**Kick-off: automatic charging station for 48 V mobile robot bases**

Our customers run mobile manipulation bases through the night, and someone has to plug them in by hand. We need a floor-standing station that the vehicle drives up to and charges from with nobody present. Volume: 300 a year.

**Vehicle (fixed)**
- 48 V packs of 40 and 52 Ah, charged at up to 58.4 V. Put 70% back into the larger one within 2 h.
- Two flat, rigid pads, each 38 mm wide and 12 mm high, on tongues 50 mm ahead of the bumper. Centres are 62 mm (plus) and 97 mm (minus) above the floor, ±2 mm.
- It creeps in at up to 50 mm/s, within ±5 mm sideways and ±1.5°, and stops within ±5 mm of its stop point. There it can hold against 100 N. If it overruns, it stalls at 300 N.
- It must find the station with its infrared scanner, which sweeps 220 mm above the floor, ±10 mm.

**Site**
- Indoors, 5 to 35 °C, IP20. 230 V by a cord with a C19 connector, 1600 W at most. Ethernet by RJ45.
- Room when shut: 520 mm wide, 450 mm deep, 350 mm high. Robot arms sweep above that. Mass under 25 kg.
- 20 dockings a day for 8 years.
- People step on whatever sticks out: allow 800 N.

**Safety and service**
- Anything live that a hand can reach must be dead unless a vehicle is docked. There must be a hand stop on the station.
- One technician opens it with one hand. It stands open by itself, and takes 100 N pushed against the end of its opening travel.

**Making it**
We are a sheet-metal and machining shop. The tool room can build two plain two-part moulds and one small press tool for this product, no more.

The designer's answer:

## What the vehicle brings

- **Current:** 0.7 × 52 Ah / 2 h = 18 A at least. I take a bought 25 A charger.
- **Anchoring:** a stalled vehicle pushes with 300 N. A 20 kg cabinet grips with about 0.5 × 196 = 98 N, so it must be anchored.
- **Parting under load:** at 50 mm/s the contactor needs distance to open in. I want about 0.2 s, so 10 mm of travel between the signal and the contacts parting.

| Choice | Options | Decision |
|---|---|---|
| Stopping error | Long-stroke contacts, or short ones in a sliding head | Slide. Contacts alone need about 20 mm of stroke (10 for the error, 10 for switching off), so 3 mm blades would stand 27 mm proud |
| Guide | Two round rods, or a wide profile rail | Rail, 42 x 9.5. It is screwed down along its length and one carriage takes the head's overhang; two rods sag between their ends and must be set parallel |
| Docking mark | Recessed shape, or reflective sheet | Sheet. It needs 0.5 mm of depth |
| Access | Lift-off lid, or hinged cover | Hinged. A loose lid needs two hands and drags its earth lead |
| Body | Moulded, or welded sheet | Sheet. The two moulds are needed elsewhere |

## Taking up the stopping error

The head slides 30 mm against one spring: 2 mm wire, 18 mm mean diameter, 14 coils, 1.94 N/mm. Compressed 20 mm at rest, it gives 39 N, and 97 N at full stroke.

A ramp on the saddle presses a roller switch, which starts to move at 7 mm of slide and is fully pressed by about 15. Charging is therefore sure from 15 to 30 mm. I set the stop point at 21 mm: the vehicle then stops between 16 and 26 mm, and holds 39 + 26 × 1.94 = 89 N at most.

When it leaves, the switch has opened by 7 mm. The blades still have 7 + 4 = 11 mm to go, or 0.22 s at 50 mm/s. The brief gives that speed for arriving only; the buyer must confirm it for leaving.

At a stall, rubber rings stop the slide:
- Each pivot pin takes 150 N on a lever of 3.65 mm or less: 548 N mm / 5.3 mm³ = 103 MPa, in hardened steel, where the pull thread makes the pin hollow.
- The 70 x 4 abutment sees 300 N × 37 mm / 187 mm³ = 59 MPa.
- The push runs 30.5 mm above the rod, so the carriage takes 9 N m.

## Blades, pilots and a crooked vehicle

Two copper blades, 32 mm wide, stand 64 and 95 mm above the floor. Each yields 4 mm, at 12 to 21 N. Two small pilot contacts lie just above the upper blade, 2 mm further back. The vehicle's upper pad joins them, so they make last and break first. When the pad reaches them the blades push with 33 N, less than the slide's 39 N, so the head hasn't moved yet.

The block that holds the blades swings ±2° on two pins. In the worst case the pad covers 14 mm of blade to one side of the pivot: 24 N × 14 mm = 0.34 N m. The centring springs resist with 0.13 N m at 1.5°, so the push squares the block.

The head's windows are 61 x 19 with round ends. With a tongue 2 mm off in height and turned 1.5°, about 6 mm of side error still passes.

## A foot on the head

The head stands 70 mm ahead of the cabinet. Under its bracket a block hangs 1.5 mm over a steel nose, which is faced to 9.5 mm so that plate scatter doesn't eat the gap. A foot near the head's front puts about 900 N on the nose, 51.5 mm ahead of the base plate: 900 × 51.5 / 632 mm³ = 73 MPa, against 235 for S235. The 4 mm base plate and the nose's two M4 screws take the same moment and are still to be worked out. The slide must first bend by 1.5 mm without lasting harm. That needs a test.

## A cover for one hand

The cover hinges on the left and weighs about 4.7 kg, or 9.2 N m when shut. A 100 N gas spring on a 59 mm lever carries 5.9 N m, which leaves 8 N at the edge. It uses 106 of its 120 mm stroke, so it is no stop.

Two folding stays stop the cover at 90°. 100 N on the raised edge gives 40 N m; weight and spring add 8.5. On two levers of 226 mm that is 107 N per stay.

The gas spring sits at the front and loads the front hinge most. A 20 x 3 rib inside the hinge wall leads that load into the corners.

## Keeping 230 V and 58 V apart

The mains terminals are on the right, under a screwed steel guard with two covered windows for wiring; the charger's sheathed cord leaves it through a gland. The 58 V posts, contactor and fuse are on the left under a clear hood. The current runs through charger, current sensor, contactor, 40 A fuse, lower blade, and back by the upper blade. Stop button, cover switch and head switch are in series. The contactor's coil and the charger's enable are fed behind the last one.

Charger loss is about 110 W at 93% efficiency, and the 24 V side adds 15 W. A 10 K rise needs some 37 m³/h, drawn across by two 80 mm fans.

## Leads that follow the head

The two 6 mm² leads roll in half circles of 42 and 55 mm radius, at least 8 of their diameters. Straight spouts behind the blades keep the bending away from the crimps. Three thin signal leads do the same on the right.

## Pieces at 300 a year

| Pieces | Material | Process and what it asks |
|---|---|---|
| Lower shell, band, lid, strikers | Steel DC01, 1.5 | Laser, rolled or folded; seams at the rear |
| Base plate (4), rim, lid frame, hinge rib, floor tabs (3) | S235 | Laser; tabs and frame ears bent; welded |
| Lid corners | DC01, 1.5 | The one press tool |
| Gas spring brackets, stay lugs | S235 bar | Sawn, tapped |
| Rail bed, nose, abutment | S235 | Laser; nose faced, abutment bent |
| Saddle, carrier, head bracket, keepers | Aluminium 6061-T6 | Milled |
| Head cover | PC-ABS V0 | Moulded, 0.5° draft; six floor holes drilled |
| Terminal shield | PC V0 | Moulded, 1° draft, no undercuts |
| Buffer block, collar, rear cap | PA6-GF30 V0 | Milled |
| Pilot holder, tang hood | PA12 | Nylon powder printing |
| Blades; pilots; bus bar | Copper; brass; copper | Laser; silver, gold, tin |
| Rod; bush and seat | Stainless 303; acetal | Turned |
| Springs | Spring steel; stainless for the pilots | Coiled |
| Mesh; reflector | DC01, 0.8; PET | Punched; laser |
| Guard, shelf, switch brackets; covers, target plate | Galvanised DX51D | Laser, bent; laser |
| Stop rings; controller board | NBR; FR4 | Cut from sheet; etched, placed by machine |

**Bought:** rail and carriage, charger, fans, contactor, fuses, breaker, 24 V supply, C20 inlet, cord with an angled C19 connector, RJ45 coupler, switches, buttons, hinges, latches, gas spring, stays.

## Building and servicing it

Weld and coat the tub, cover and lid. Fit hinges, latches, the left fan and the inlet to the empty tub, then rail and slide. Build the head on the bench and screw it on from the front with two screws. Mains, charging circuit, shelf and charger follow from above, then the cover. The charger comes out through the 360 x 289 hatch after its plug, its leads and four screws.

## Check against the brief

| Target | Verdict |
|---|---|
| 70% of 52 Ah in 2 h | Met at full current: 36.4 / 25 = 1.5 h. Taper near full charge to be tested |
| ±5 mm sideways, ±1.5° | Met: about 6 mm, 2° |
| Stop within ±5 mm, hold 100 N | Stop met: 15 mm band for 10 mm. Hold not yet sure: 89 N, but a spring 10% too stiff gives 98 N, and each millimetre of extra length adds 2 N. Its drawing must cap the force at 95 N when 56 mm long, which leaves 5 N for the slide's friction |
| 300 N stall | The abutment's 59 MPa is a quarter of S235's 235, and the pins are hardened; push test to confirm, carriage included |
| Scanner at 220 ±10 mm | Height met: the window spans 197.5 to 249.5 mm at its waist. Range through the mesh to be tested |
| 1600 W | To be tested: the charger is bought with 93% efficiency or better, so it takes 1460 / 0.93 = 1570 W at most; with some 15 W for the 24 V side that makes 1585 W |
| 5 to 35 °C | To be tested |
| IP20, dead contacts | Cabinet gaps are about 11 mm or less at rest. The head's windows admit a finger, so safety there rests on the contactor. A hand can close the head switch too, with 39 + 15 × 1.94 = 68 N, so the controller must also wait for the pilots to be joined; its software isn't shown yet. IP20 is missed there: 19 mm lets in the 12.5 mm test ball, and a tongue alone needs 12 + 2 × 2 = 16 mm. Before release the buyer must say whether the pocket in front of the blades may count as outside; if not, each window needs a shutter that only the tongue's width unlocks, and its fit is still to be shown. Plain sprung flaps won't do: to hold the ball's test push of 30 N, two would resist with 60 N, and the slide gives way at 39 N. The rest is to be tested |
| Hand stop | Met; it is on the right wall, which must stay reachable |
| C19 cord, RJ45 | Met: C20 inlet for 16 A, where 1600 / 230 = 7 A flow, and RJ45 coupler |
| 520 x 450 x 350 mm | Met: 473 x 395 x 305. The 55 mm left at the rear are too few for a straight C19 connector and its cord's bend, so a cord with an angled one must come with the station; it isn't in the model yet |
| Under 25 kg | About 20 kg estimated; to be weighed |
| 800 N foot | Base plate and nose screws still to be worked out, then to be tested |
| 20 dockings a day, 8 years | To be tested: blades, leads, springs |
| One-hand opening, 100 N | Opening met: 8 N. It stands open on 8.5 N m, but without a lock (see below). At the stop each stay takes 107 N; push test to confirm |

**Trade-offs I accept, but for the last**
- The head has no side float. The wide windows do that work.
- It clears its opening by only 1.2 mm above and 2.6 mm at each side, and has no seal.
- The open cover reaches 591 mm high and 114 mm past the left wall. About 20 N at its edge shuts it, since the stays don't lock. That last point I don't accept, because a passing robot arm could bring the cover down on the technician's hands. Before release, the front stay must lock at 90° and be freed by hand, on links stiffer than the 2 mm strips, which would buckle sideways; the push it must hold is still to be worked out. An arm's strength isn't known, so the service instructions also keep vehicles away while the cover is open. The model doesn't show these changes yet: its front stay still has no lock and its links are still the 2 mm strips, and the head's windows have no shutters.

design.py (build123d, millimetres) builds the pieces and their assembly, and ends with product, the parts list, where each made piece names the folder of its shop programs. Its other words: bodies: what moves as one, the first standing still; joins: how the copies of a body hold; joints: a tree, each at 0 in the pose drawn; stops: copies that meet at the end of a range; loops: pins that close a linkage; followers: pushed along until they touch; springs: their two ends; cables: drawn only; order: each copy with the way it comes from, and how far; show: about six seconds of the product at work; stands: false if it is held, hung or bolted down; mounted: what a wall, door or bench holds; bends: pressed aside as the other moves; carries: the load of its use; yearly: how many are made in a year; spec: the ratings, loads, sizes and flows of such a product; drives: what moves each axis. Part 1 of 4:

FILE: design.py
"""Automatic charging station for a 48 V mobile robot base: a sheet-steel cabinet with a hinged cover and a sprung contact head."""

import math

from build123d import *


# ---- Cabinet
WIDTH, CORNER = 410, 30
DEPTH = 320
SIDE, REAR = WIDTH / 2, DEPTH / 2
SHEET, PLATE, BASE_T = 1.5, 3, 4
FOOT_H = 8
FLOOR = FOOT_H + BASE_T
LEDGE, LID_Z, TOP = 183, 264, 305
RIM_ROUND = 2
SET_BACK = 10  # of the band, behind tub and lid
BAND_SIDE, BAND_REAR = SIDE - SET_BACK, REAR - SET_BACK
LID_CHAMFER = 10
LID_ROUND = 2 * SHEET  # bend radius at both edges of the chamfer
LID_GAP, LID_SCREW_Y, LID_SCREW_UP = 0.8, 70, 16
LID_PLAY = 0.15  # at the ears: the two coats fill it, and the lid's skirt springs over them
HATCH_W, HATCH_D, HATCH_R, HATCH_Y = 360, 289, 15, 2.5  # set back for the rear stay
FRAME_OPENING = (368, 278, 25)
RIM_HOLES = [(x, y) for x in (-186, 186) for y in (-134, 134)]  # tooling holes
OPENING_W, OPENING_TOP, OPENING_R = 83, 115, 3
SILL_Z = FLOOR - 1  # clear of the rail bed, which lies on the base plate alone
FOOT_SPOTS = [(x, y) for x in (CORNER - SIDE, SIDE - CORNER) for y in (CORNER - REAR, REAR - CORNER)]
TAB_TIP, TAB_KNEE, TAB_ROOT, TAB_W, TAB_Y, TAB_SLOPE = 236.5, 206, 165, 30, -75, 18
ANCHOR_X, ANCHOR_SLOT = 222, (16, 9)  # for M8 floor anchors
CLEAR = {2.5: 2.9, 3: 3.4, 4: 4.5, 5: 5.5, 6: 6.6}  # ISO 273 medium
STUD_HOLE = 6  # clears a weld stud's flange
CLINCH_HOLE = {3: 4.2, 4: 5.4}
SUNK_HEAD = 2.24  # diameters across, ISO 10642

# ---- Docking target
WINDOW_Z, WINDOW_W, WINDOW_H, WAIST_W, WAIST_STEP, WINDOW_R = 223.5, 190, 62, 102, 5, 3
TARGET_W, TARGET_H, REFLECTOR_T = 224, 74, 0.5
TARGET_STUDS = [(x, z) for x in (-105, 105) for z in (-25, 25)]
MESH_T, MESH_PITCH, MESH_WEB, MESH_COUNT = 0.8, (9.2, 6.5), 0.9, (21, 10)

# ---- Hinges and latches
HINGE_YS, LATCH_YS = (-100, 100), (-100, 62)
KNUCKLE_D, HINGE_L, HINGE_HOLE_PITCH, LEAF_FLAT, LEAF_UP = 8, 40, 24, 10.5, 14.5
HINGE_X, HINGE_Z = SHEET + SHEET - BAND_SIDE - KNUCKLE_D / 2, LEDGE - PLATE - SHEET + KNUCKLE_D / 2
COVER_OPEN = 90
RIB_W, RIB_GAP, RIB_Z = 20, 0.3, HINGE_Z + LEAF_UP + 8.5  # the gap at each end; just over the moving leaves
LEVER_PIVOT, LOOP_PIVOT, CRADLE = (5.8, -5.5), (5.1, -14), (5, 4.3)  # out from the wall, up from the ledge
LOOP_WIRE, LOOP_W, LEVER_OPEN = 2, 17, 100
LATCH_SCREWS_Z, KEEPER_THREAD = (-7, -13.5), 9
KEEPER_L, KEEPER_OUT, KEEPER_Z, KEEPER_LIP, KEEPER_SCREW_Y, KEEPER_SCREW_Z = 14, 12, (2, 15), 17.5, 3.5, 9.5

# Two rubber buffers of 70 Shore A, squeezed when the cover is latched, pull each loop with about 100 N
BUFFER_X, BUFFER_YS, BUFFER_D, BUFFER_H, BUFFER_SQUEEZE = 186, (-80, 42), 12, 6, 0.8

# ---- Gas spring
# 100 N on a lever of 50 to 75 mm carries the cover: it rises, damped, from about 20 degrees; 20 N at the edge shut it.
STAY_DROP, STAY_BRACKET_W, STAY_BRACKET_L, COVER_BRACKET_L, STAY_BRACKET_T = 45, 25, 55, 78, 15
BALL_D, BALL_OUT, BALL_SHANK = 10, 11, 12.5  # DIN 71803 C10, M6
STAY_FOOT, STAY_PIN = (70, LEDGE - PLATE - STAY_DROP), (-130, LID_Z - STAY_DROP)  # x and z of the balls in tub and cover
STAY_FACE = SHEET + STAY_BRACKET_T - BAND_REAR
STAY_Y = STAY_FACE + BALL_OUT
STAY_SHUT = math.dist(STAY_FOOT, STAY_PIN)
STAY_OPEN = math.dist(STAY_FOOT, (HINGE_X - (STAY_PIN[1] - HINGE_Z), HINGE_Z + STAY_PIN[0] - HINGE_X))
STAY_ANGLE = math.degrees(math.atan2(STAY_FOOT[1] - STAY_PIN[1], STAY_FOOT[0] - STAY_PIN[0]))
GAS_TUBE_D, GAS_TUBE_L, GAS_ROD_D, GAS_STROKE, GAS_SOCKET_L, GAS_GLAND_L, GAS_PISTON_L = 15, 150, 6, 120, 20, 20, 8
GAS_SPARE = (GAS_STROKE - STAY_OPEN + STAY_SHUT) / 2  # stroke left at each end: the piston is no stop

# ---- Folding stays
# Two stays stop the open cover at its far corners, on a lever of 220 mm: 100 N on its raised edge pull each with 110 N.
# Their knees stop 20 degrees short of straight, so they fold by themselves when the cover is shut.
LINK_L, LINK_W, LINK_T, LINK_PLAY, KNEE_RIVET, LINK_EYE = 290, 16, 2, 0.2, 6, 8
LUG_L, LUG_H, LUG_T, LUG_HOLE = 44, 25, 6, (10, 14)  # the hole from the lug's free end and from its top
LUG_FACES = (-110, BAND_REAR - SHEET - LUG_T)  # of the cover's lugs: inside the gas spring, and behind the charger's way out
ARM_PIVOT = (SIDE - SHEET - LUG_L + LUG_HOLE[0], LEDGE - PLATE - LUG_HOLE[1])  # x and z, in the tub
LINK_PIVOT = (BAND_SIDE - SHEET - LUG_L + LUG_HOLE[0], LID_Z - LUG_HOLE[1])  # in the cover
LINKS_OPEN = math.dist(ARM_PIVOT, (HINGE_X - (LINK_PIVOT[1] - HINGE_Z), HINGE_Z + LINK_PIVOT[0] - HINGE_X))
KNEE_STOP = (LINK_W + KNEE_RIVET) / 2 / math.sin(2 * math.acos(LINKS_OPEN / 2 / LINK_L))  # the stop pin, beyond the knee
LINKS_LEAN = math.degrees(math.atan2(LINK_PIVOT[1] - ARM_PIVOT[1], LINK_PIVOT[0] - ARM_PIVOT[0]))
LINKS_FOLD = math.degrees(math.acos(math.dist(ARM_PIVOT, LINK_PIVOT) / 2 / LINK_L))

# ---- Guide: rail and carriage have the sizes of MGW15H
BED_W, BED_T, BED_FRONT, NOSE_FRONT, NOSE_T, NOSE_PLATE = 41, 3, -214, -210, 9.5, 10
RAIL_Z = FLOOR + BED_T
RAIL_W, RAIL_H, RAIL_L, RAIL_Y = 42, 9.5, 120, -42
RAIL_HOLES = [(x, y) for x in (-11.5, 11.5) for y in (-40, 0, 40)]
NOSE_REAR, NOSE_HOLES, NOSE_SINK = RAIL_Y - RAIL_L / 2 - 1, [(0, -136), (0, -112)], 0.5
NOSE_COUNTERSINK = 4 * SUNK_HEAD + 2 * NOSE_SINK
PIN_D, PIN_L, PIN_PRESS = 4, 10, 0.02  # ISO 2338 m6, in holes reamed under size
RAIL_PINS = [(-(RAIL_W + PIN_D) / 2, RAIL_Y + y) for y in (-52, 52)]  # the rail is pushed against them
RAIL_SCREWS, RAIL_SINK = [(x, RAIL_Y + y) for x, y in RAIL_HOLES], (8, 4.5)
CARRIAGE_W, CARRIAGE_L, CARRIAGE_H, CARRIAGE_Y, CARRIAGE_THREAD = 60, 73.8, 16, -61, 4.2
CARRIAGE_HOLES = [(x, y) for x in (-22.5, 22.5) for y in (-17.5, 17.5)]
STROKE = 30

# ---- Saddle and main spring, from the top of the carriage
SADDLE_Z, SADDLE_W, SADDLE_T, SADDLE_REAR = RAIL_Z + CARRIAGE_H, 70, 7, 37
SADDLE_SINK = (8, 0.7)  # spot faces that let M4x10 fill the carriage's thread without bottoming
APRON_W, APRON_T, APRON_Z, APRON_TOP, APRON_R = 96, 8, 26, 46, 6.5
FENCE_L = 50  # a rib under the saddle, pushed against the carriage's reference side
RAMP = (4, 12)  # the cam for the head switch
POST_W, POST_T, ROD_UP, POST_CROWN = 26, 10, 18, 11
ROD_D, ROD_Z, BUSH_D, SEAT_FLANGE, SEAT_SPIGOT, BUSH_SPIGOT_L = 8, SADDLE_Z + ROD_UP, 12, (22, 2), 15.5, 10
PAD_T = 3
POST_Y = CARRIAGE_Y + SADDLE_REAR  # its rear face
ABUTMENT_Y, ABUTMENT_W, ABUTMENT_FOOT, ABUTMENT_T = 62, 70, 38, 4
ABUTMENT_HOLES = [(x, y) for x in (-24, 24) for y in (-30, -15)]
ROD_FRONT = POST_Y - POST_T - PAD_T
SEAT_L = ABUTMENT_Y - POST_Y - SEAT_FLANGE[1] - BUSH_SPIGOT_L - STROKE - PAD_T
MAIN_SPRING = dict(wire=2, outer=20, active_coils=14, free_length=102, fitted_length=ABUTMENT_Y - POST_Y - 2 * SEAT_FLANGE[1])  # 40 to 100 N

# ---- Head, from the middle of the buffer block's face
AXIS_Z, BLOCK_Y, BLOCK_L = 79.5, -194, 40
HEAD_W, HEAD_H, HEAD_R, HEAD_EDGE, HEAD_WALL, HEAD_AHEAD, HEAD_L = 76.5, 66, 5, 4, 3, 36, 75.5
HEAD_Z, HEAD_LIP, HEAD_LIP_L, HEAD_PLAY = AXIS_Z - HEAD_H / 2, 2.5, 62, 0.3
DRAFT = 0.5  # degrees on the moulded cover
MOUTH_W, MOUTH_H, MOUTH_PITCH = 61, 19, 35
# The block swings in its carrier on two pins, 14 mm behind the pressed contacts' edges. These reach 15 mm to each side, so the vehicle's push squares them
# The carrier stands on four bosses of the bracket, which pass through the cover's floor: its screws clamp metal only, and two dowels take the push
BOSS_D, BOSS_H, BOSS_PLAY, HEAD_SINK = 8, HEAD_WALL + 0.1, 0.2, 0.6
HEAD_PINS, HEAD_PIN_L, HEAD_PIN_SUNK = [(x, 18) for x in (-12, 12)], 12, 5
CARRIER_W, CARRIER_H, CARRIER_R, CARRIER_SPAN, CARRIER_BORE_W = 70, HEAD_H - 2 * BOSS_H, 3, (2, 38), 60
PIVOT_Y, YAW, DOWEL_PLAY, PIVOT_PLAY, PIVOT_DEPTH, THRUST_D, THRUST_T = 7, 2, 0.05, 0.1, 5.5, 9, 0.8
THRUST_SEAT = (THRUST_D + 0.2, 0.4)
# The block rides on its lower washer. The end play over the upper one takes 0.25 of swelling, 0.05 of heat and 0.3 of scatter, and leaves 0.2.
END_PLAY, RIDE_GAP = 0.8, 0.05
BLOCK_W, BLOCK_H, BLOCK_R = CARRIER_BORE_W - 2.2, 49, 5.5  # its flanks meet the carrier at the ends of the swing
CARRIER_BORE_H, CARRIER_BORE_Z = BLOCK_H + 2 * (THRUST_T - THRUST_SEAT[1]) + END_PLAY, END_PLAY / 2 - RIDE_GAP
YAW_SPRING_Y, YAW_POCKET, SET_SCREW_L = 32, (7, 12), 4
YAW_SEATS = (BLOCK_W / 2 - YAW_POCKET[1], CARRIER_W / 2 - SET_SCREW_L)
YAW_SPRING = dict(wire=0.7, outer=4.8, active_coils=9, free_length=17, fitted_length=round(YAW_SEATS[1] - YAW_SEATS[0], 1))  # 0.17 N m at the stops
HEAD_SCREWS = [(x, y) for x in (-27, 27) for y in (7, 29)]
COLLAR_W, COLLAR_H, COLLAR_T, COLLAR_SINK = 66, 38, 6, (5, 3)
COLLAR_SCREWS = [(x, z) for x in (-25, 25) for z in (-13, 13)]
CONTACT_ZS, CONTACT_W, CONTACT_T, CONTACT_SLOT = (15.5, -15.5), 32, 3, (37, 3.4)
CONTACT_AHEAD, CONTACT_STROKE, CONTACT_BEVEL = 11, 4, 0.6
SHOULDER_W, SHOULDER_L, TANG_W, TANG_L, TANG_HOLE = 40, 11, 9, 58, 52
SPRING_BORE, SPRING_BORE_L, CAP_T, BLOCK_THREAD, COLLAR_THREAD = 13.5, BLOCK_L - SHOULDER_L + 0.5, 5, 12, 11
CAP_SCREWS, HOOD_SCREWS = [(-21, 12), (21, -12)], [(-21, -12), (21, 12)]
CONTACT_SPRING = dict(wire=1.2, outer=12.5, active_coils=6, free_length=34, fitted_length=BLOCK_L - SHOULDER_L)  # 12 to 22 N
# The vehicle's flat upper pad meets the blade, then both pilots, which it presses in by 2 mm and joins: they make last and break first.
PILOT_XS, PILOT_W, PILOT_T, HOLDER_W, HOLDER_H = (-9, 9), 6, 1.5, 26, 4
PILOT_AHEAD, PILOT_STROKE, PILOT_PLAY, PILOT_SHOULDER, PILOT_TANG = 9, 3, 0.2, (2, 2.5), (1.5, 6)
HOLDER_SUNK, HOLDER_HEEL, PILOT_BORE, PILOT_WIRE_WAY = 3.5, 1.5, (3.4, 16), 2.2
PILOT_Z, PILOT_BACK = COLLAR_H / 2 + PILOT_PLAY + PILOT_T / 2, HOLDER_SUNK - PILOT_STROKE
PILOT_SPRING = dict(wire=0.35, outer=3.2, active_coils=12, free_length=19, fitted_length=PILOT_BORE[1] - PILOT_BACK)  # 2 to 3.6 N
HOOD_W, HOOD_H, HOOD_WALL, HOOD_L, HOOD_EAR_T, GUIDE_L, GUIDE_BORE, FIN_L = 32, 55, 2, 39, 3, 8, 5.6, 24
SIGNAL_D, SIGNAL_BORE, HOOD_BUSH_HOLE = 2.3, 2.9, 6  # the sheathed two-core leads of probes and pilots
BRACKET_Y = BLOCK_Y + BLOCK_L  # its rear face
BRACKET_W, BRACKET_T, BRACKET_H, SHELF_W, SHELF_T, SHELF_L = 72, 6, 24.5, 64, 3, 68
GUSSET_X, GUSSET_T, GUSSET_L, EAR_CHAMFER = 18.5, 3, 56, 1.5
PROP_L, PROP_GAP = 48, 1.5  # the block between the gussets, and its gap over the faced guide nose
BRACKET_R = 3  # corners beside the gussets
BRACKET_SCREW_X, BRACKET_SCREW_Z = 30.5, 33.5
BRACKET_PIN_XS, BRACKET_PIN_Z = (-13, 13), 35

# ---- Electrics
CHARGER_X, CHARGER_FACE, CHARGER_SIZE, CHARGER_FOOT = -51, 73, (230, 65, 150), (10, 2)  # it lifts straight out through the hatch
CHARGER_HOLES = [(x, y) for x in (-120, 120) for y in (20, 45)]
CORD_D, PLUG_L = 8.3, 45  # H05VV-F 3G1.5
GLAND_SPOT, GLAND_D, GLAND_THREAD_L, GLAND_L = (146, 42), 16, 8, 25  # y and z on the guard's left wall
FAN_YS, FAN_Z, FAN_SIZE, FAN_T = (38, 5), 130, 80, 25
FAN_HOLES = [(a, b) for a in (-35.75, 35.75) for b in (-35.75, 35.75)]  # 80 mm fan, 71.5 square
INLET_SPOT, INLET_CUT, INLET_SCREWS = (145, 38), (32.6, 24.8), (-21, 21)  # IEC 60320 C20
STOP_SPOT, START_SPOT, BUTTON_HOLE = (110, 150), (70, 105), 22.3  # y and z on the right wall; IEC 60947-5-1
NETWORK_SPOT = (84, 140)
DIN_X, DIN_Y, DIN_L, DIN_H, DIN_HOLES = 133, 20, 74, 7.5, (-25, 25)  # top-hat rail, EN 60715
BREAKER_X, SUPPLY_X = DIN_X + 17.75, DIN_X - 18.25
GUARD_LEFT, GUARD_RIGHT, GUARD_FRONT, GUARD_H, GUARD_FOOT, GUARD_GAP, RELIEF = 90, 178, -65, 56.5, 15, 0.5, 1.5
GUARD_SCREWS = [(110, GUARD_FRONT - 9), (150, GUARD_FRONT - 9), (GUARD_LEFT - 9, 60)]
TERMINALS_W, TERMINALS_D, COVER_W, COVER_SPAN = 72.5, 100, 80, (23, 65)  # the guard's window, and a cover each side of the devices' noses
COVER_SCREWS = [(x, 57.5) for x in (-20, 20)]
INLET_WINDOW, INLET_EAR, INLET_EAR_W = (COVER_SPAN[1], 133), (29, 113), 16  # a second window, over inlet, gland and earth studs, and the ear for its cover's third screw
GROMMET_SPOT, GROMMET_HOLE = (SUPPLY_X, 45), 10
EARTH_STUDS, RIM_EARTH, BAND_EARTH = [(104, 98), (104, 128)], (-186, -30), (30, 225)
FRAME_EARTH, LID_EARTH = (-193, 0), (-110, 0)
# The flexing leads roll in loops of 42 and 55 mm radius, 8 diameters and more, and are clamped on pillars.
MINUS_X, PLUS_X, SIGNAL_X, POST_ROW_Y, CLAMP_Y, INSULATOR_H, STUD_L = -84, -110, 84, -120, -88, 50, 5
CLIP_REACH = 9
LEFT_LOOM_Y, RIGHT_LOOM_Y, RETURN_X, FLOOR_LOOM_X, FLOOR_CLIP_Y = 25, 3, -84, -105, -25
FUSE_PITCH, POLE_PITCH, CONTACTOR_EARS = 30, 24, (-26, 26)  # MIDI fuse
# A copper spacer under each tag lifts the fuse's body clear of the contactor's case and of the insulator's corners, at whatever angle that tightens
FUSE_SPACER_D, FUSE_SPACER_BORE, FUSE_SPACER_T, POWER_SCREW_L = 12, 6.4, 3, 14
BAR_PITCH, BAR_W, BAR_T, BAR_HOLE, TAG_T, CONE_T = 70, 15, 3, -12, 1, 1.5
BAR_X, BAR_Z, CONTACTOR_Y = PLUS_X - FUSE_PITCH, FLOOR + INSULATOR_H, POST_ROW_Y + POLE_PITCH / 2
BAR_Y = POST_ROW_Y + POLE_PITCH + BAR_PITCH / 2
SENSE_FUSE, SENSE_FUSE_L, SENSE_FUSE_EARS = (-161, -30), 36, (-24, 24)
INSULATORS = [(PLUS_X, POST_ROW_Y), (MINUS_X, POST_ROW_Y), (BAR_X, BAR_Y + BAR_PITCH / 2)]
CLAMP_PILLARS = [(x + math.copysign(CLIP_REACH, -x), CLAMP_Y) for x in (PLUS_X, MINUS_X, SIGNAL_X)]
SHIELD_PILLARS, SHIELD_H, SHIELD_T, SHIELD_GAP = [(-156, -134), (-65, -134), (-127, -6)], 70, 2, 0.5
SHIELD_R, SHIELD_EDGE, SHIELD_DRAFT, BARRIER = 6, 3, 1, (2.2, 35)  # the barrier's root and depth
SHIELD_OUTLINE = [(-177, -144), (-55, -144), (-55, -104), (-65.5, -93.5), (-117, -93.5), (-117, 4), (-164, 4), (-177, -9)]
LEAD_NOTCH, WIRE_NOTCH = (6, 58), (10, 15)  # width and height: too narrow for a finger
LEAD_NOTCHES = [(PLUS_X, -94.5, 90), (MINUS_X, -94.5, 90), (MINUS_X + 22, POST_ROW_Y + 22, 45), (BAR_X, 3, 90)]  # x, y and the lead's heading
WIRE_NOTCHES = [(-118, BAR_Y - 2.5, 0), (SENSE_FUSE[0] + 3, 3, 90)]
BRIDGE_W, BRIDGE_D, BRIDGE_Y, BRIDGE_TOP, BRIDGE_FOOT = 116, 74, 32, 130, 15
BRIDGE_SCREWS = [(x, y) for x in (-BRIDGE_W / 2 - 9, BRIDGE_W / 2 + 9) for y in (-28, 28)]
LINK_Z, LINK_SCREWS = 100, (-26, 26)
BOARD_W, BOARD_D, BOARD_T, BOARD_R, STANDOFF_L = 104, 70, 1.6, 2, 8
BOARD_HOLES = [(x, y) for x in (-47, 47) for y in (-30, 30)]
BOARD_Z, SOCKET_H = BRIDGE_TOP - SHEET + STANDOFF_L, 9.8
SOCKETS = {  # JST XH: x, y, turn, poles. No two have the same number of poles, so each plug has one place.
    "supply": (33, -29, 0, 2), "battery": (-46, -16, 90, 3), "link": (46, -16, 90, 4), "fan": (-24, 29, 0, 5), "head": (8, -29, 0, 6), "contactor": (-46, 8, 90, 7), "chain": (46, 8, 90, 10)}
SWITCH_BODY, SWITCH_NECK, PLUNGER_OUT, SWITCH_TRAVEL, SWITCH_HOLE = 24, 10, 7, 2.5, 10.5
ROLLER_D, ROLLER_W, ROLLER_OUT, ROLLER_STEM, ROLLER_AXLE = 8, 3, 12, 7, 3  # the head switch's plunger has a roller, which runs up the saddle's ramp
SWITCH_KEY = (2, 7)  # a notch, so wide and so far from the axis, for the peg that keeps the roller square
HEAD_SWITCH = (SADDLE_W / 2 - SWITCH_TRAVEL + ROLLER_OUT + SWITCH_NECK, POST_Y + 3, SADDLE_Z + SADDLE_T / 2)
SWITCH_FIXINGS = [(14, y) for y in (-8.5, 8.5)]
SWITCH_UP = HEAD_SWITCH[2] - FLOOR
COVER_SWITCH = (SIDE - SHEET - SWITCH_UP, -55, LEDGE - PLATE - 2)
STRIKER_Z = COVER_SWITCH[2] + SWITCH_NECK + PLUNGER_OUT - SWITCH_TRAVEL

UP, DOWN, LEFT, RIGHT, AHEAD, BEHIND = (0, 0, 1), (0, 0, -1), (-1, 0, 0), (1, 0, 0), (0, -1, 0), (0, 1, 0)
STANDING = (Align.CENTER, Align.CENTER, Align.MIN)


def level(z):
    return Plane.XY.offset(z)


def front_plane(y):
    """Sketched in x and z; extrudes toward the front."""
    return Plane.XZ.offset(-y)


def side_plane(x):
    """Sketched in y and z; extrudes to the right."""
    return Plane.YZ.offset(x)


def block(xs, ys, zs, mode=Mode.ADD):
    with Locations((min(xs), min(ys), min(zs))):
        Box(abs(xs[1] - xs[0]), abs(ys[1] - ys[0]), abs(zs[1] - zs[0]), align=Align.MIN, mode=mode)


def rounds(plane, spots, d, length, mode=Mode.ADD):
    """Round bosses from the plane along its normal, or against it if the length is negative."""
    with Locations(plane), Locations(*[(u, v, length / 2) for u, v in spots]):
        Cylinder(d / 2, abs(length), mode=mode)


def holes(plane, spots, d, depth):
    rounds(plane, spots, d, depth, Mode.SUBTRACT)


def folded(points, t):
    """The section of a bent sheet whose middle runs through the points; the inside radius is one thickness."""
    points = [Vector(p) for p in points]
    ways = [(b - a).normalized() for a, b in zip(points, points[1:])]
    lefts = [Vector(-w.Y, w.X) for w in ways]
    mitres = [lefts[0], *((a + b) / (1 + a.dot(b)) for a, b in zip(lefts, lefts[1:])), lefts[-1]]
    skins = {side: [p + m * side * t / 2 for p, m in zip(points, mitres)] for side in (1, -1)}
    with BuildSketch() as section:
        Polygon(*skins[-1], *reversed(skins[1]), align=None)
        for side, skin in skins.items():
            for corner, a, b in zip(skin[1:], ways, ways[1:]):
                fillet(section.vertices().sort_by_distance(corner)[0], t if side * a.cross(b).Z > 0 else 2 * t)
    return section.sketch


def plan(inset):
    """The cabinet's outline, so far inside the tub's outer face."""
    with BuildSketch() as outline:
        RectangleRounded(WIDTH - 2 * inset, DEPTH - 2 * inset, CORNER - inset)
    return outline.sketch


# ======== Tub

BASE_TAPS = [  # all M4
    *GUARD_SCREWS, *[(DIN_X + x, DIN_Y) for x in DIN_HOLES], *[(x, BRIDGE_Y + y) for x, y in BRIDGE_SCREWS], *[(BAR_X, CONTACTOR_Y + y) for y in CONTACTOR_EARS],
    *[(HEAD_SWITCH[0] - SHEET - x, HEAD_SWITCH[1] + y) for x, y in SWITCH_FIXINGS], *[(SENSE_FUSE[0], SENSE_FUSE[1] + y) for y in SENSE_FUSE_EARS],
    *FOOT_SPOTS, *RAIL_SCREWS, *NOSE_HOLES, *[(x, ABUTMENT_Y + y) for x, y in ABUTMENT_HOLES], *[(CHARGER_X + x, CHARGER_FACE + y) for x, y in CHARGER_HOLES], *CLAMP_PILLARS, *SHIELD_PILLARS]
HINGE_HOLES = [-HINGE_HOLE_PITCH / 2, HINGE_HOLE_PITCH / 2]
HINGE_HOLE_YS = [y + dy for y in HINGE_YS for dy in HINGE_HOLES]


def make_base_plate():
    with BuildPart() as part:
        extrude(plan(SHEET), BASE_T)
        holes(Plane.XY, RAIL_PINS, PIN_D - PIN_PRESS, BASE_T)
        holes(Plane.XY, INSULATORS, 6, BASE_T)
        holes(Plane.XY, BASE_TAPS, 4, BASE_T)
    return part.part


def fan_grille():
    with BuildSketch() as grille:
        for radius in range(17, 36, 6):
            spoke = math.degrees(3.5 / radius)
            with BuildLine(mode=Mode.PRIVATE) as middle:
                CenterArc((0, 0), radius, 45 + spoke, 90 - 2 * spoke)
            with PolarLocations(0, 4):
                SlotArc(middle.wire(), 4)
    return grille.sketch


def make_lower_shell():
    height, opening_h = LEDGE - PLATE - FOOT_H, OPENING_TOP - SILL_Z
    rear, right, left = front_plane(REAR).shift_origin((0, REAR, -FOOT_H)), side_plane(SIDE - SHEET).shift_origin((SIDE - SHEET, 0, -FOOT_H)), side_plane(-SIDE).shift_origin((-SIDE, 0, -FOOT_H))
    with BuildPart() as part:
        extrude(plan(0), height)
        extrude(plan(SHEET), height, mode=Mode.SUBTRACT)
        with BuildSketch(front_plane(-REAR)), Locations((0, SILL_Z - FOOT_H + opening_h / 2)):
            RectangleRounded(OPENING_W, opening_h, OPENING_R)
        extrude(amount=-SHEET, mode=Mode.SUBTRACT)
        # fan guards in both side walls
        for wall, fan_y in zip((left, right), FAN_YS):
            extrude(wall * Pos(fan_y, FAN_Z) * fan_grille(), SHEET, dir=RIGHT, mode=Mode.SUBTRACT)
            holes(wall, [(fan_y + y, FAN_Z + z) for y, z in FAN_HOLES], CLEAR[4], SHEET)
        holes(right, [(y, LEDGE + z) for y in LATCH_YS for z in LATCH_SCREWS_Z], CLEAR[3], SHEET)
        holes(right, [STOP_SPOT, START_SPOT], BUTTON_HOLE, SHEET)
        holes(right, [(COVER_SWITCH[1] + y, COVER_SWITCH[2] - z) for z, y in SWITCH_FIXINGS], CLEAR[4], SHEET)
        # rear wall
        with BuildSketch(rear), Locations(INLET_SPOT):
            RectangleRounded(*INLET_CUT, 1)
        extrude(amount=SHEET, mode=Mode.SUBTRACT)
        holes(rear, [(INLET_SPOT[0] + x, INLET_SPOT[1]) for x in INLET_SCREWS], CLEAR[3], SHEET)
        holes(rear, [NETWORK_SPOT], BUTTON_HOLE, SHEET)
    return part.part


def make_shell_rim(rounded=True):
    with BuildPart() as part:
        extrude(plan(0), PLATE)
        if rounded:
            fillet(part.edges().group_by(Axis.Z)[-1], RIM_ROUND)
        # hatch with a notch for the cover switch, and slots for the knuckles
        with BuildSketch():
            with Locations((0, HATCH_Y)):
                RectangleRounded(HATCH_W, HATCH_D, HATCH_R)
            with Locations(COVER_SWITCH[:2]):
                RectangleRounded(22, 28, 6)
            with Locations(*[(HINGE_X, y) for y in HINGE_YS]):
                RectangleRounded(KNUCKLE_D + 1, HINGE_L + 2, 1)
        extrude(amount=PLATE, mode=Mode.SUBTRACT)
        holes(Plane.XY, RIM_HOLES, CLEAR[5], PLATE)
        holes(Plane.XY, [(HINGE_X + LEAF_FLAT, y) for y in HINGE_HOLE_YS], CLEAR[4], PLATE)
    return part.part


def make_floor_tab():
    rise = FOOT_H - PLATE
    knee, low = TAB_KNEE - ANCHOR_X, PLATE / 2
    crest = knee - rise / math.tan(math.radians(TAB_SLOPE))  # a shallow joggle
    with BuildPart() as part:
        extrude(Plane.XZ * folded([(TAB_ROOT - ANCHOR_X, low + rise), (crest, low + rise), (knee, low), (TAB_TIP - ANCHOR_X, low)], PLATE), TAB_W / 2, both=True)
        fillet(part.edges().filter_by(Axis.Z).group_by(Axis.X)[-1], 3)
        with BuildSketch():
            SlotOverall(*ANCHOR_SLOT, rotation=90)
        extrude(amount=PLATE, mode=Mode.SUBTRACT)
    return part.part


# ======== Cover

def make_band():
    height, z = LID_Z - LEDGE, WINDOW_Z - LEDGE
    w, h, waist = WINDOW_W / 2, WINDOW_H / 2, WAIST_W / 2
    upper = [(w, h), (waist + WAIST_STEP, h), (waist, h - WAIST_STEP), (-waist, h - WAIST_STEP), (-waist - WAIST_STEP, h), (-w, h)]
    with BuildPart() as part:
        extrude(plan(SET_BACK), height)
        extrude(plan(SET_BACK + SHEET), height, mode=Mode.SUBTRACT)
        with BuildSketch(front_plane(-BAND_REAR)) as window:
            Polygon(*[(s * u, z + s * v) for s in (1, -1) for u, v in upper], align=None)
            fillet(window.vertices(), WINDOW_R)
        extrude(amount=-SHEET, mode=Mode.SUBTRACT)
        with BuildSketch(side_plane(-BAND_SIDE)), Locations(*[(y, 0) for y in HINGE_YS]):
            RectangleRounded(HINGE_L + 2, KNUCKLE_D, 1)
        extrude(amount=SHEET, mode=Mode.SUBTRACT)
        # slots in which the keepers are set so that the shut latches draw the band down on the rim
        with BuildSketch(side_plane(BAND_SIDE)), Locations(*[(y + dy, KEEPER_SCREW_Z) for y in LATCH_YS for dy in (-KEEPER_SCREW_Y, KEEPER_SCREW_Y)]):
            SlotOverall(CLEAR[3] + 2, CLEAR[3], rotation=90)
        extrude(amount=-SHEET, mode=Mode.SUBTRACT)
    return part.part


def make_hinge_rib():
    """Welded along the band's hinge wall and round both corners, from above; leads the gas spring's thrust from the front wall to the hinges"""
    inset = SET_BACK + SHEET
    with BuildPart() as part:
        with BuildSketch() as outline:
            Rectangle(RIB_W, DEPTH - 2 * (inset + RIB_GAP), align=(Align.MIN, Align.CENTER))
            fillet(outline.vertices().group_by(Axis.X)[0], CORNER - inset)
        extrude(amount=PLATE)
    return part.part


def make_lid_frame():
    """Welded on the band; its four ears take the lid's screws"""
    edge, ear_w, root, half = SIDE - SHEET - LID_PLAY, 30, 8, PLATE / 2
    ears = [(s, y) for s in (1, -1) for y in (-LID_SCREW_Y, LID_SCREW_Y)]
    with BuildPart() as part:
        extrude(plan(SHEET + LID_GAP), PLATE)
        with BuildSketch():
            RectangleRounded(*FRAME_OPENING)
            with Locations(*[(s * edge, y) for s, y in ears]):
                RectangleRounded(2 * root, ear_w + 2 * PLATE + 1, half)
        extrude(amount=PLATE, mode=Mode.SUBTRACT)
        for s, y in ears:
            middle = s * (edge - half)
            extrude(front_plane(y) * folded([(s * (edge - root), half), (middle, half), (middle, LID_SCREW_UP + 8)], PLATE), ear_w / 2, both=True)
        holes(side_plane(-SIDE), [(y, LID_SCREW_UP) for y in (-LID_SCREW_Y, LID_SCREW_Y)], CLINCH_HOLE[4], WIDTH)
    return part.part


def lid_edge(reach):
    """The middle of the lid's sheet in section, from its rim up to the top, for a skirt whose outer face lies at reach."""
    x, z, cut = reach - SHEET / 2, TOP - LID_Z - SHEET / 2, LID_CHAMFER - SHEET / 2 * (2 - math.sqrt(2))
    return [(x, 0), (x, z - cut), (x - cut, z)]


def make_lid():
    """Top, chamfers and skirts are folded from one blank with notched corners."""
    with BuildPart() as part:
        for plane, reach, half in ((Plane.XZ, SIDE, REAR - CORNER), (Plane.YZ, REAR, SIDE - CORNER)):
            edge = lid_edge(reach)
            extrude(plane * folded([*edge, *[(-u, z) for u, z in reversed(edge)]], SHEET), half, both=True)
        holes(side_plane(-SIDE), [(y, LID_SCREW_UP) for y in (-LID_SCREW_Y, LID_SCREW_Y)], CLEAR[4], WIDTH)
    return part.part


def make_lid_corner():
    """Pressed, welded into the lid's notch and ground flush."""
    edge = lid_edge(CORNER)
    with BuildPart() as part:
        revolve(Plane.XZ * folded([*edge, (0, edge[-1][1])], SHEET), Axis.Z, 90)
    return part.part


def mesh_diamond():
    shrink = 1 - MESH_WEB * math.hypot(*MESH_PITCH) / math.prod(MESH_PITCH)
    w, h = (p * shrink / 2 for p in MESH_PITCH)
    return [(w, 0), (0, h), (-w, 0), (0, -h)]


def make_window_mesh():
    with BuildPart() as part:
        with BuildSketch():
            Rectangle(TARGET_W, TARGET_H)
            with Locations(*TARGET_STUDS):
                Circle(STUD_HOLE / 2, mode=Mode.SUBTRACT)
            with GridLocations(*MESH_PITCH, *MESH_COUNT):
                Polygon(*mesh_diamond(), mode=Mode.SUBTRACT)
            with GridLocations(*MESH_PITCH, MESH_COUNT[0] - 1, MESH_COUNT[1] - 1):
                Polygon(*mesh_diamond(), mode=Mode.SUBTRACT)
        extrude(amount=MESH_T)
    return part.part


def make_reflector():
    """Dark microprismatic sheeting, which throws the scanner's infrared straight back: the mark that the vehicle docks by."""
    with BuildPart() as part:
        with BuildSketch():
            RectangleRounded(TARGET_W, TARGET_H, 2)
        extrude(amount=REFLECTOR_T)
        holes(Plane.XY, TARGET_STUDS, STUD_HOLE, REFLECTOR_T)
    return part.part


def make_target_plate():
    """Holds the reflector flat behind the mesh."""
    with BuildPart() as part:
        with BuildSketch():
            RectangleRounded(TARGET_W, TARGET_H, 2)
        extrude(amount=SHEET)
        holes(Plane.XY, TARGET_STUDS, STUD_HOLE, SHEET)
    return part.part


def make_keeper():
    (low, high), (cradle_x, cradle_z) = KEEPER_Z, (SET_BACK + CRADLE[0], CRADLE[1])
    with BuildPart() as part:
        with BuildSketch(Plane.XZ):
            Polygon((0, low), (KEEPER_LIP, low), (KEEPER_LIP, cradle_z), (KEEPER_OUT, cradle_z), (KEEPER_OUT, high - 1), (KEEPER_OUT - 1, high), (0, high), align=None)
            with Locations((cradle_x, cradle_z)):
                Circle(LOOP_WIRE / 2, mode=Mode.SUBTRACT)
        extrude(amount=KEEPER_L / 2, both=True)
        holes(Plane.YZ, [(y, KEEPER_SCREW_Z) for y in (-KEEPER_SCREW_Y, KEEPER_SCREW_Y)], 3, KEEPER_THREAD)
    return part.part


def make_stay_bracket(t=STAY_BRACKET_T + SET_BACK, length=STAY_BRACKET_L):
    """Bar, welded into the corner of wall and rim; takes the whole shank of a ball stud of the gas spring"""
    with BuildPart() as part:
        block((-STAY_BRACKET_W / 2, STAY_BRACKET_W / 2), (0, length), (0, t))
        holes(Plane.XY, [(0, STAY_DROP)], 6, t)
    return part.part


def make_cover_bracket():
    """The same under the lid frame; it stiffens the band over its whole height beside the window"""
    return make_stay_bracket(STAY_BRACKET_T, COVER_BRACKET_L)


def make_stay_lug():
    """Flat bar, welded on edge under the rim or the lid frame; takes a pivot screw of a folding stay"""
    end, top = LUG_HOLE
    with BuildPart() as part:
        block((-end, LUG_L - end), (-LUG_T / 2, LUG_T / 2), (top - LUG_H, top))
        holes(front_plane(LUG_T / 2), [(0, 0)], 6, LUG_T)
    return part.part


def make_striker():
    """Welded inside the band; presses the cover switch or carries a buffer"""
    reach = BAND_SIDE - SHEET - COVER_SWITCH[0] + 8
    with BuildPart() as part:
        extrude(Plane.XZ * folded([(-reach, SHEET / 2), (-SHEET / 2, SHEET / 2), (-SHEET / 2, 22)], SHEET), 10, both=True)
        fillet(part.edges().filter_by(Axis.Z).group_by(Axis.X)[0], 3)
    return part.part


# ======== Guide and slide

def make_rail_bed():
    rear = RAIL_Y + RAIL_L / 2
    with BuildPart() as part:
        with BuildSketch(), Locations((0, (BED_FRONT + rear) / 2 - RAIL_Y)):
            RectangleRounded(BED_W, rear - BED_FRONT, 3)
        extrude(amount=BED_T)
        holes(Plane.XY, [(x, y - RAIL_Y) for x, y in RAIL_SCREWS + NOSE_HOLES], CLEAR[4], BED_T)
    return part.part


def make_guide_nose(t=NOSE_T):
    """Props the bracket under the head when someone treads on it. Its top is faced, so that the plate's scatter doesn't reach the slide."""
    with BuildPart() as part:
        with BuildSketch(), Locations((0, (NOSE_FRONT - NOSE_REAR) / 2)):
            RectangleRounded(RAIL_W, NOSE_REAR - NOSE_FRONT, 1)
        extrude(amount=t)
        with Locations(level(t)), Locations(*[(x, y - NOSE_REAR) for x, y in NOSE_HOLES]):
            CounterSinkHole(CLEAR[4] / 2, NOSE_COUNTERSINK / 2, counter_sink_angle=90)
    return part.part


APRON_FACE, PROP_Z = BRACKET_Y - CARRIAGE_Y, RAIL_Z + NOSE_T + PROP_GAP


def make_saddle():
    w, ramp_x, ramp_y = SADDLE_W / 2, *RAMP
    back, low = APRON_FACE + APRON_T, APRON_Z - SADDLE_Z
    with BuildPart() as part:
        with BuildSketch() as outline:
            Polygon((-APRON_W / 2, APRON_FACE), (APRON_W / 2, APRON_FACE), (APRON_W / 2, back), (w, back), (w, SADDLE_REAR - ramp_y), (w - ramp_x, SADDLE_REAR),
                    (-w, SADDLE_REAR), (-w, back), (-APRON_W / 2, back), align=None)
            fillet([v for v in outline.vertices() if v.Y > 0], 3)
            fillet([v for v in outline.vertices() if v.Y < 0 and abs(v.X) < APRON_W / 2], APRON_R)
        extrude(amount=SADDLE_T)
        block((-APRON_W / 2, APRON_W / 2), (APRON_FACE, back), (low, APRON_TOP - SADDLE_Z))
        block((-w, -CARRIAGE_W / 2), (-FENCE_L / 2, FENCE_L / 2), (low, 0))
        block((-POST_W / 2, POST_W / 2), (SADDLE_REAR - POST_T, SADDLE_REAR), (0, ROD_UP + POST_CROWN))
        holes(Plane.XY, CARRIAGE_HOLES, CLEAR[4], SADDLE_T)
        holes(level(SADDLE_T), CARRIAGE_HOLES, SADDLE_SINK[0], -SADDLE_SINK[1])
        holes(front_plane(APRON_FACE), [(s * BRACKET_SCREW_X, BRACKET_SCREW_Z - SADDLE_Z) for s in (1, -1)], 3, -APRON_T - 3)
        holes(front_plane(APRON_FACE), [(x, BRACKET_PIN_Z - SADDLE_Z) for x in BRACKET_PIN_XS], PIN_D - PIN_PRESS, -PIN_L / 2 - 1)
        holes(front_plane(SADDLE_REAR), [(0, ROD_UP)], BUSH_D, POST_T)
    return part.part


def make_head_bracket():
    low, sole, outer, inner = -BRACKET_H, PROP_Z - HEAD_Z, GUSSET_X + GUSSET_T / 2, GUSSET_X - GUSSET_T / 2
    right = [(BRACKET_W / 2, 0), (BRACKET_W / 2, -BRACKET_T), (outer, -BRACKET_T), (outer, -GUSSET_L), (inner, -GUSSET_L), (inner, -PROP_L)]
    with BuildPart() as part:
        with BuildSketch() as shelf, Locations((0, -SHELF_L / 2)):
            Rectangle(SHELF_W, SHELF_L)
            fillet(shelf.vertices().group_by(Axis.Y)[0], 5)
        extrude(amount=-SHELF_T)
        block((-BRACKET_W / 2, BRACKET_W / 2), (-BRACKET_T, 0), (low, -SHELF_T))
        chamfer(part.edges().filter_by(Axis.Y).group_by(Axis.Z)[0], EAR_CHAMFER)
        with BuildSketch(level(-SHELF_T)) as prop:
            Polygon(*[(-x, y) for x, y in right], *reversed(right), align=None)
            fillet([v for v in prop.vertices() if abs(v.X) < BRACKET_W / 2 and -GUSSET_L < v.Y < 0], BRACKET_R)
        extrude(amount=sole + SHELF_T)
        block((-RAIL_W / 2 - 1, RAIL_W / 2 + 1), (-BRACKET_T, 0), (low, sole), Mode.SUBTRACT)
        holes(Plane.XZ, [(s * BRACKET_SCREW_X, BRACKET_SCREW_Z - HEAD_Z) for s in (1, -1)], CLEAR[3], BRACKET_T)
        holes(Plane.XZ, [(x, BRACKET_PIN_Z - HEAD_Z) for x in BRACKET_PIN_XS], PIN_D + DOWEL_PLAY, PIN_L / 2 + 1)
        # bosses and dowel holes for the carrier
        rounds(Plane.XY, [(x, y - BLOCK_L) for x, y in HEAD_SCREWS], BOSS_D, BOSS_H)
        holes(Plane.XY, [(x, y - BLOCK_L) for x, y in HEAD_PINS], PIN_D - PIN_PRESS, -HEAD_PIN_SUNK - 1)
        with Locations(Plane((0, 0, -SHELF_T), x_dir=RIGHT, z_dir=DOWN)), Locations(*[(x, BLOCK_L - y) for x, y in HEAD_SCREWS]):
            CounterSinkHole(CLEAR[3] / 2, 3 * SUNK_HEAD / 2 + HEAD_SINK, SHELF_T + BOSS_H, 90)
    return part.part


def make_abutment():
    half = ABUTMENT_T / 2
    with BuildPart() as part:
        extrude(Plane.YZ * folded([(-ABUTMENT_FOOT, half), (half, half), (half, ROD_Z - FLOOR + 16)], ABUTMENT_T), ABUTMENT_W / 2, both=True)
        fillet(part.edges().filter_by(Axis.Y).group_by(Axis.Z)[-1], 15)
        holes(Plane.XY, ABUTMENT_HOLES, CLEAR[4], ABUTMENT_T)
        holes(Plane.XZ, [(0, ROD_Z - FLOOR)], CLEAR[5], -ABUTMENT_T)
    return part.part


ROD_L, ROD_THREAD, ROD_CHAMFER = ABUTMENT_Y - ROD_FRONT, 12, 0.4
# The rail guides the slide; the bush clears the rod by the abutment's bending error, and the spring keeps it in the post.
BUSH_BORE, SEAT_BORE, BUSH_SHANK, BUSH_PLAY = ROD_D + 1.5, ROD_D + 0.2, POST_T - 0.5, 0.06


def make_spring_rod():
    with BuildPart() as part:
        Cylinder(ROD_D / 2, ROD_L, align=STANDING)
        chamfer(part.edges().filter_by(GeomType.CIRCLE), ROD_CHAMFER)
        holes(Plane.XY, [(0, 0)], 5, ROD_THREAD)
        holes(level(ROD_L), [(0, 0)], 5, -ROD_THREAD)
    return part.part


def turned(outline):
    with BuildPart() as part:
        with BuildSketch(Plane.XZ):
            Polygon(*outline, align=None)
        revolve(axis=Axis.Z)
    return part.part


def make_spring_bush():
    bore, shank, spigot, flange, t = BUSH_BORE / 2, (BUSH_D - BUSH_PLAY) / 2, SEAT_SPIGOT / 2, SEAT_FLANGE[0] / 2, SEAT_FLANGE[1]
    end = t + BUSH_SPIGOT_L
    return turned([(bore, -BUSH_SHANK), (shank - 0.5, -BUSH_SHANK), (shank, 0.5 - BUSH_SHANK), (shank, 0), (flange, 0), (flange, t), (spigot, t), (spigot, end - 0.5), (spigot - 0.5, end), (bore, end)])


def make_spring_seat():
    bore, spigot, flange, t = SEAT_BORE / 2, SEAT_SPIGOT / 2, SEAT_FLANGE[0] / 2, SEAT_FLANGE[1]
    return turned([(bore, 0), (flange, 0), (flange, t), (spigot, t), (spigot, SEAT_L - 0.5), (spigot - 0.5, SEAT_L), (bore, SEAT_L)])


def make_ring(outer, bore, height):
    with BuildPart() as part:
        Cylinder(outer / 2, height, align=STANDING)
        holes(Plane.XY, [(0, 0)], bore, height)
    return part.part


def make_stop_pad():
    return make_ring(SEAT_SPIGOT - 0.5, ROD_D - 0.3, PAD_T)


def make_spring(wire, outer, fitted_length, **_):
    return make_ring(outer, outer - 2 * wire, fitted_length)


def make_main_spring():
    return make_spring(**MAIN_SPRING)


def make_contact_spring():
    return make_spring(**CONTACT_SPRING)


def make_pilot_spring():
    return make_spring(**PILOT_SPRING)


def make_yaw_spring():
    return make_spring(**YAW_SPRING)


# ======== Head

# The cover leaves its mould along a line that slants by the draft, so its floor is level.
HEAD_DRAW = Pos(0, -HEAD_AHEAD, math.tan(math.radians(DRAFT))) * Rot(DRAFT, 0, 0)


def head_form(inset):
    """The head cover as a solid, so far inside its outer face."""
    with BuildPart() as form:
        with BuildSketch(HEAD_DRAW * Pos(0, -1, 0) * Rot(90, 0, 0)):
            RectangleRounded(HEAD_W - 2 * inset, HEAD_H - 2 * inset, HEAD_R - inset)
        extrude(amount=-HEAD_L - 2, taper=-DRAFT)
        block((-HEAD_W, HEAD_W), (inset - HEAD_AHEAD, HEAD_L - HEAD_AHEAD), (-HEAD_H, HEAD_H), Mode.INTERSECT)
        fillet(form.faces().sort_by(Axis.Y)[0].edges(), HEAD_EDGE - inset)
    return form.part

def make_head_cover(drilled=True):
    lip_h, flare = 14, HEAD_L * math.tan(math.radians(DRAFT))
    with BuildPart() as part:
        # lips that straddle the bracket's shelf
        with BuildSketch(HEAD_DRAW * Pos(0, HEAD_L + 1, 0) * Rot(90, 0, 0)), Locations((0, (lip_h - HEAD_H) / 2 - flare - HEAD_LIP)):
            RectangleRounded(HEAD_W + 2 * flare - 0.2, lip_h, HEAD_R)
            Rectangle(SHELF_W + 2 * HEAD_PLAY, lip_h, mode=Mode.SUBTRACT)
        extrude(amount=HEAD_LIP_L, taper=DRAFT)
        split(bisect_by=front_plane(HEAD_L - HEAD_AHEAD))
        add(head_form(0))
        add(head_form(HEAD_WALL), mode=Mode.SUBTRACT)
        with BuildSketch(front_plane(-HEAD_AHEAD)), GridLocations(0, MOUTH_PITCH, 1, 2):
            SlotOverall(MOUTH_W, MOUTH_H)
        extrude(amount=-HEAD_WALL, mode=Mode.SUBTRACT)
        if drilled:
            holes(level(-HEAD_H), HEAD_SCREWS, BOSS_D + BOSS_PLAY, HEAD_H)
            holes(level(-HEAD_H), HEAD_PINS, CLEAR[4], HEAD_H)
    return part.part


SHOULDER_SLOT = (SHOULDER_W + CONTACT_SLOT[1] - 1, CONTACT_SLOT[1])
HOLDER_Z, HOLDER_R = (COLLAR_H + HOLDER_H) / 2, 1.6
HOLDER_SEAT_Z = HOLDER_Z - HOLDER_HEEL
HOLDER_SEAT = (HOLDER_W + 2 * PILOT_PLAY, HOLDER_H + 2 * HOLDER_HEEL + 2 * PILOT_PLAY, HOLDER_R)
WIRE_WAYS = [(x, PILOT_Z) for x in PILOT_XS]


def make_carrier():
    """The frame in which the buffer block swings"""
    front, rear = CARRIER_SPAN
    with BuildPart() as part:
        with BuildSketch(front_plane(rear)):
            RectangleRounded(CARRIER_W, CARRIER_H, CARRIER_R)
            with Locations((0, CARRIER_BORE_Z)):
                RectangleRounded(CARRIER_BORE_W, CARRIER_BORE_H, BLOCK_R, mode=Mode.SUBTRACT)
        extrude(amount=rear - front)
        holes(level(-CARRIER_H / 2), [(0, PIVOT_Y)], PIN_D - PIN_PRESS, CARRIER_H)
        holes(level(-CARRIER_H / 2), HEAD_SCREWS, 3, CARRIER_H / 2)
        holes(level(-CARRIER_H / 2), HEAD_PINS, PIN_D + DOWEL_PLAY, CARRIER_H / 2)
        holes(side_plane(-CARRIER_W / 2), [(YAW_SPRING_Y, 0)], 6, CARRIER_W)
    return part.part


def make_buffer_block():
    rear = front_plane(BLOCK_L)
    with BuildPart() as part:
        with BuildSketch(Plane.XZ):
            RectangleRounded(BLOCK_W, BLOCK_H, BLOCK_R)
        extrude(amount=-BLOCK_L)
        # the floors of slots and seat stop contacts and pilots
        with BuildSketch(Plane.XZ), Locations(*[(0, z) for z in CONTACT_ZS]):
            SlotOverall(*SHOULDER_SLOT)
        extrude(amount=-SHOULDER_L - CONTACT_STROKE, mode=Mode.SUBTRACT)
        with BuildSketch(Plane.XZ), Locations((0, HOLDER_SEAT_Z)):
            RectangleRounded(*HOLDER_SEAT)
        extrude(amount=-HOLDER_SUNK, mode=Mode.SUBTRACT)
        holes(Plane.XZ, WIRE_WAYS, PILOT_BORE[0], -PILOT_BORE[1])
        holes(rear, WIRE_WAYS, PILOT_WIRE_WAY, BLOCK_L)
        holes(rear, [(0, z) for z in CONTACT_ZS], SPRING_BORE, SPRING_BORE_L)
        holes(rear, CAP_SCREWS + HOOD_SCREWS, 4, BLOCK_THREAD)
        holes(Plane.XZ, COLLAR_SCREWS, 2.5, -COLLAR_THREAD)
        for s in (1, -1):
            holes(level(s * BLOCK_H / 2), [(0, PIVOT_Y)], PIN_D + PIVOT_PLAY, -s * PIVOT_DEPTH)
            holes(level(s * BLOCK_H / 2), [(0, PIVOT_Y)], THRUST_SEAT[0], -s * THRUST_SEAT[1])
            holes(side_plane(s * BLOCK_W / 2), [(YAW_SPRING_Y, 0)], YAW_POCKET[0], -s * YAW_POCKET[1])
    return part.part


def make_collar():
    with BuildPart() as part:
        with BuildSketch(Plane.XZ):
            RectangleRounded(COLLAR_W, COLLAR_H, 2)
            with Locations(*[(0, z) for z in CONTACT_ZS]):
                SlotOverall(*CONTACT_SLOT, mode=Mode.SUBTRACT)
        extrude(amount=COLLAR_T)
        with Locations(front_plane(-COLLAR_T)), Locations(*COLLAR_SCREWS):
            CounterBoreHole(CLEAR[2.5] / 2, COLLAR_SINK[0] / 2, COLLAR_SINK[1])
    return part.part


TANG_SLOT = (TANG_W + CONTACT_SLOT[1] - 1, CONTACT_SLOT[1])


def make_rear_cap():
    """Seats the contact springs and guides the tangs"""
    with BuildPart() as part:
        with BuildSketch(Plane.XZ):
            RectangleRounded(BLOCK_W, BLOCK_H, BLOCK_R)
            with Locations(*[(0, z) for z in CONTACT_ZS]):
                SlotOverall(*TANG_SLOT, mode=Mode.SUBTRACT)
        extrude(amount=-CAP_T)
        holes(Plane.XZ, WIRE_WAYS, PILOT_WIRE_WAY, -CAP_T)
        holes(Plane.XZ, CAP_SCREWS + HOOD_SCREWS, CLEAR[4], -CAP_T)
    return part.part


def make_tang_hood():
    """Shrouds and parts the two tangs. The leads of lugs and probes slide straight in its spouts, so that their bending never reaches the barrels"""
    lug_z, probe_z = CONTACT_ZS[0] + CONTACT_T / 2 + lug_height("contact"), CONTACT_ZS[0] - CONTACT_T / 2 - PROBE_UP
    with BuildPart() as part:
        with BuildSketch(Plane.XZ):
            RectangleRounded(HOOD_W, HOOD_H, 2 * HOOD_WALL)
        extrude(amount=-HOOD_L)
        with BuildSketch(Plane.XZ):
            for x, z in HOOD_SCREWS:
                SlotCenterPoint((x / 2, z), (x, z), 10)
        extrude(amount=-HOOD_EAR_T)
        with BuildSketch(front_plane(HOOD_L)), GridLocations(0, lug_z + probe_z, 1, 2):
            SlotCenterToCenter(lug_z - probe_z, GUIDE_BORE + 2 * HOOD_WALL, rotation=90)
        extrude(amount=-GUIDE_L)
        with BuildSketch(Plane.XZ):
            RectangleRounded(HOOD_W - 2 * HOOD_WALL, HOOD_H - 2 * HOOD_WALL, HOOD_WALL)
        extrude(amount=SHEET - HOOD_L, mode=Mode.SUBTRACT)
        block((-HOOD_W / 2, HOOD_W / 2), (0, FIN_L), (-HOOD_WALL / 2, HOOD_WALL / 2))
        for z, bore in ((lug_z, GUIDE_BORE), (probe_z, SIGNAL_BORE)):
            holes(front_plane(HOOD_L + GUIDE_L), [(0, z), (0, -z)], bore, GUIDE_L + SHEET)
        chamfer([e for face in part.faces().group_by(Axis.Y)[-1] for mouth in face.inner_wires() for e in mouth.edges()], 0.8)
        holes(front_plane(HOOD_L), [(0, 0)], HOOD_BUSH_HOLE, SHEET)
        holes(Plane.XZ, HOOD_SCREWS, CLEAR[4], -HOOD_EAR_T)
    return part.part


def make_contact(stock=0):
    """Its working edge is milled and bevelled; the blank has stock there."""
    tip = -CONTACT_AHEAD - stock
    right = [(CONTACT_W / 2, tip), (CONTACT_W / 2, 0), (SHOULDER_W / 2, 0), (SHOULDER_W / 2, SHOULDER_L), (TANG_W / 2, SHOULDER_L), (TANG_W / 2, TANG_L)]
    with BuildPart() as part:
        with BuildSketch() as outline:
            Polygon(*right, *[(-x, y) for x, y in reversed(right)], align=None)
            fillet(outline.vertices().group_by(Axis.Y)[-1], 2)
        extrude(amount=CONTACT_T / 2, both=True)
        if not stock:
            chamfer(part.faces().sort_by(Axis.Y)[0].edges(), CONTACT_BEVEL)
        holes(level(-CONTACT_T / 2), [(0, TANG_HOLE)], CLEAR[4], CONTACT_T)
    return part.part


def make_pilot_holder():
    """Guides the pilots over the collar, which shuts its heel in the block."""
    floor, high, (step, shoulder_l) = -HOLDER_H / 2, PILOT_T + 2 * PILOT_PLAY, PILOT_SHOULDER
    with BuildPart() as part:
        with BuildSketch(Plane.XZ):
            RectangleRounded(HOLDER_W, HOLDER_H, HOLDER_R)
        extrude(amount=COLLAR_T)
        with BuildSketch(Plane.XZ), Locations((0, -HOLDER_HEEL / 2)):
            RectangleRounded(HOLDER_W, HOLDER_H + HOLDER_HEEL, HOLDER_R)
        extrude(amount=-HOLDER_SUNK)
        for s, x in zip((-1, 1), PILOT_XS):
            edge = PILOT_W / 2 + PILOT_PLAY
            block((x - edge, x + edge), (-COLLAR_T, HOLDER_SUNK), (floor, floor + high), Mode.SUBTRACT)
            block((x, x - s * (edge + step)), (PILOT_BACK - shoulder_l, HOLDER_SUNK), (floor, floor + high), Mode.SUBTRACT)
            block((x - PILOT_BORE[0] / 2, x + PILOT_BORE[0] / 2), (0, HOLDER_SUNK), (-HOLDER_H, PILOT_Z - HOLDER_Z + PILOT_BORE[0] / 2), Mode.SUBTRACT)
    return part.part


def make_pilot_contact():
    """Its shoulder ends the stroke both ways; its wire is soldered to the tang and leaves through the spring."""
    w, (step, shoulder_l), (tang_w, tang_l) = PILOT_W / 2, PILOT_SHOULDER, PILOT_TANG
    with BuildPart() as part:
        with BuildSketch() as outline:
            Polygon((-w, -PILOT_AHEAD), (w, -PILOT_AHEAD), (w, PILOT_BACK - shoulder_l), (w + step, PILOT_BACK - shoulder_l), (w + step, PILOT_BACK), (tang_w / 2, PILOT_BACK),
                    (tang_w / 2, PILOT_BACK + tang_l), (-tang_w / 2, PILOT_BACK + tang_l), (-tang_w / 2, PILOT_BACK), (-w, PILOT_BACK), align=None)
            fillet(outline.vertices().group_by(Axis.Y)[0], 1)
        extrude(amount=PILOT_T / 2, both=True)
    return part.part


# ======== Sheet and copper of the electrics

def make_bus_bar():
    with BuildPart() as part:
        with BuildSketch():
            SlotCenterToCenter(BAR_PITCH, BAR_W, rotation=90)
        extrude(amount=BAR_T)
        holes(Plane.XY, [(0, -BAR_PITCH / 2), (0, BAR_PITCH / 2)], CLEAR[6], BAR_T)
        holes(Plane.XY, [(0, BAR_HOLE)], CLEAR[4], BAR_T)
    return part.part


def shield_form(inset):
    """The terminal shield as a solid, so far inside its outer face."""
    with BuildPart() as form:
        with BuildSketch(level(SHIELD_GAP)) as outline:
            Polygon(*SHIELD_OUTLINE, align=None)
            fillet(outline.vertices(), SHIELD_R)
            if inset:
                offset(amount=-inset)
        extrude(amount=SHIELD_H + SHIELD_T - SHIELD_GAP - inset, taper=SHIELD_DRAFT)
        fillet(form.faces().sort_by(Axis.Z)[-1].edges(), SHIELD_EDGE - inset)
    return form.part
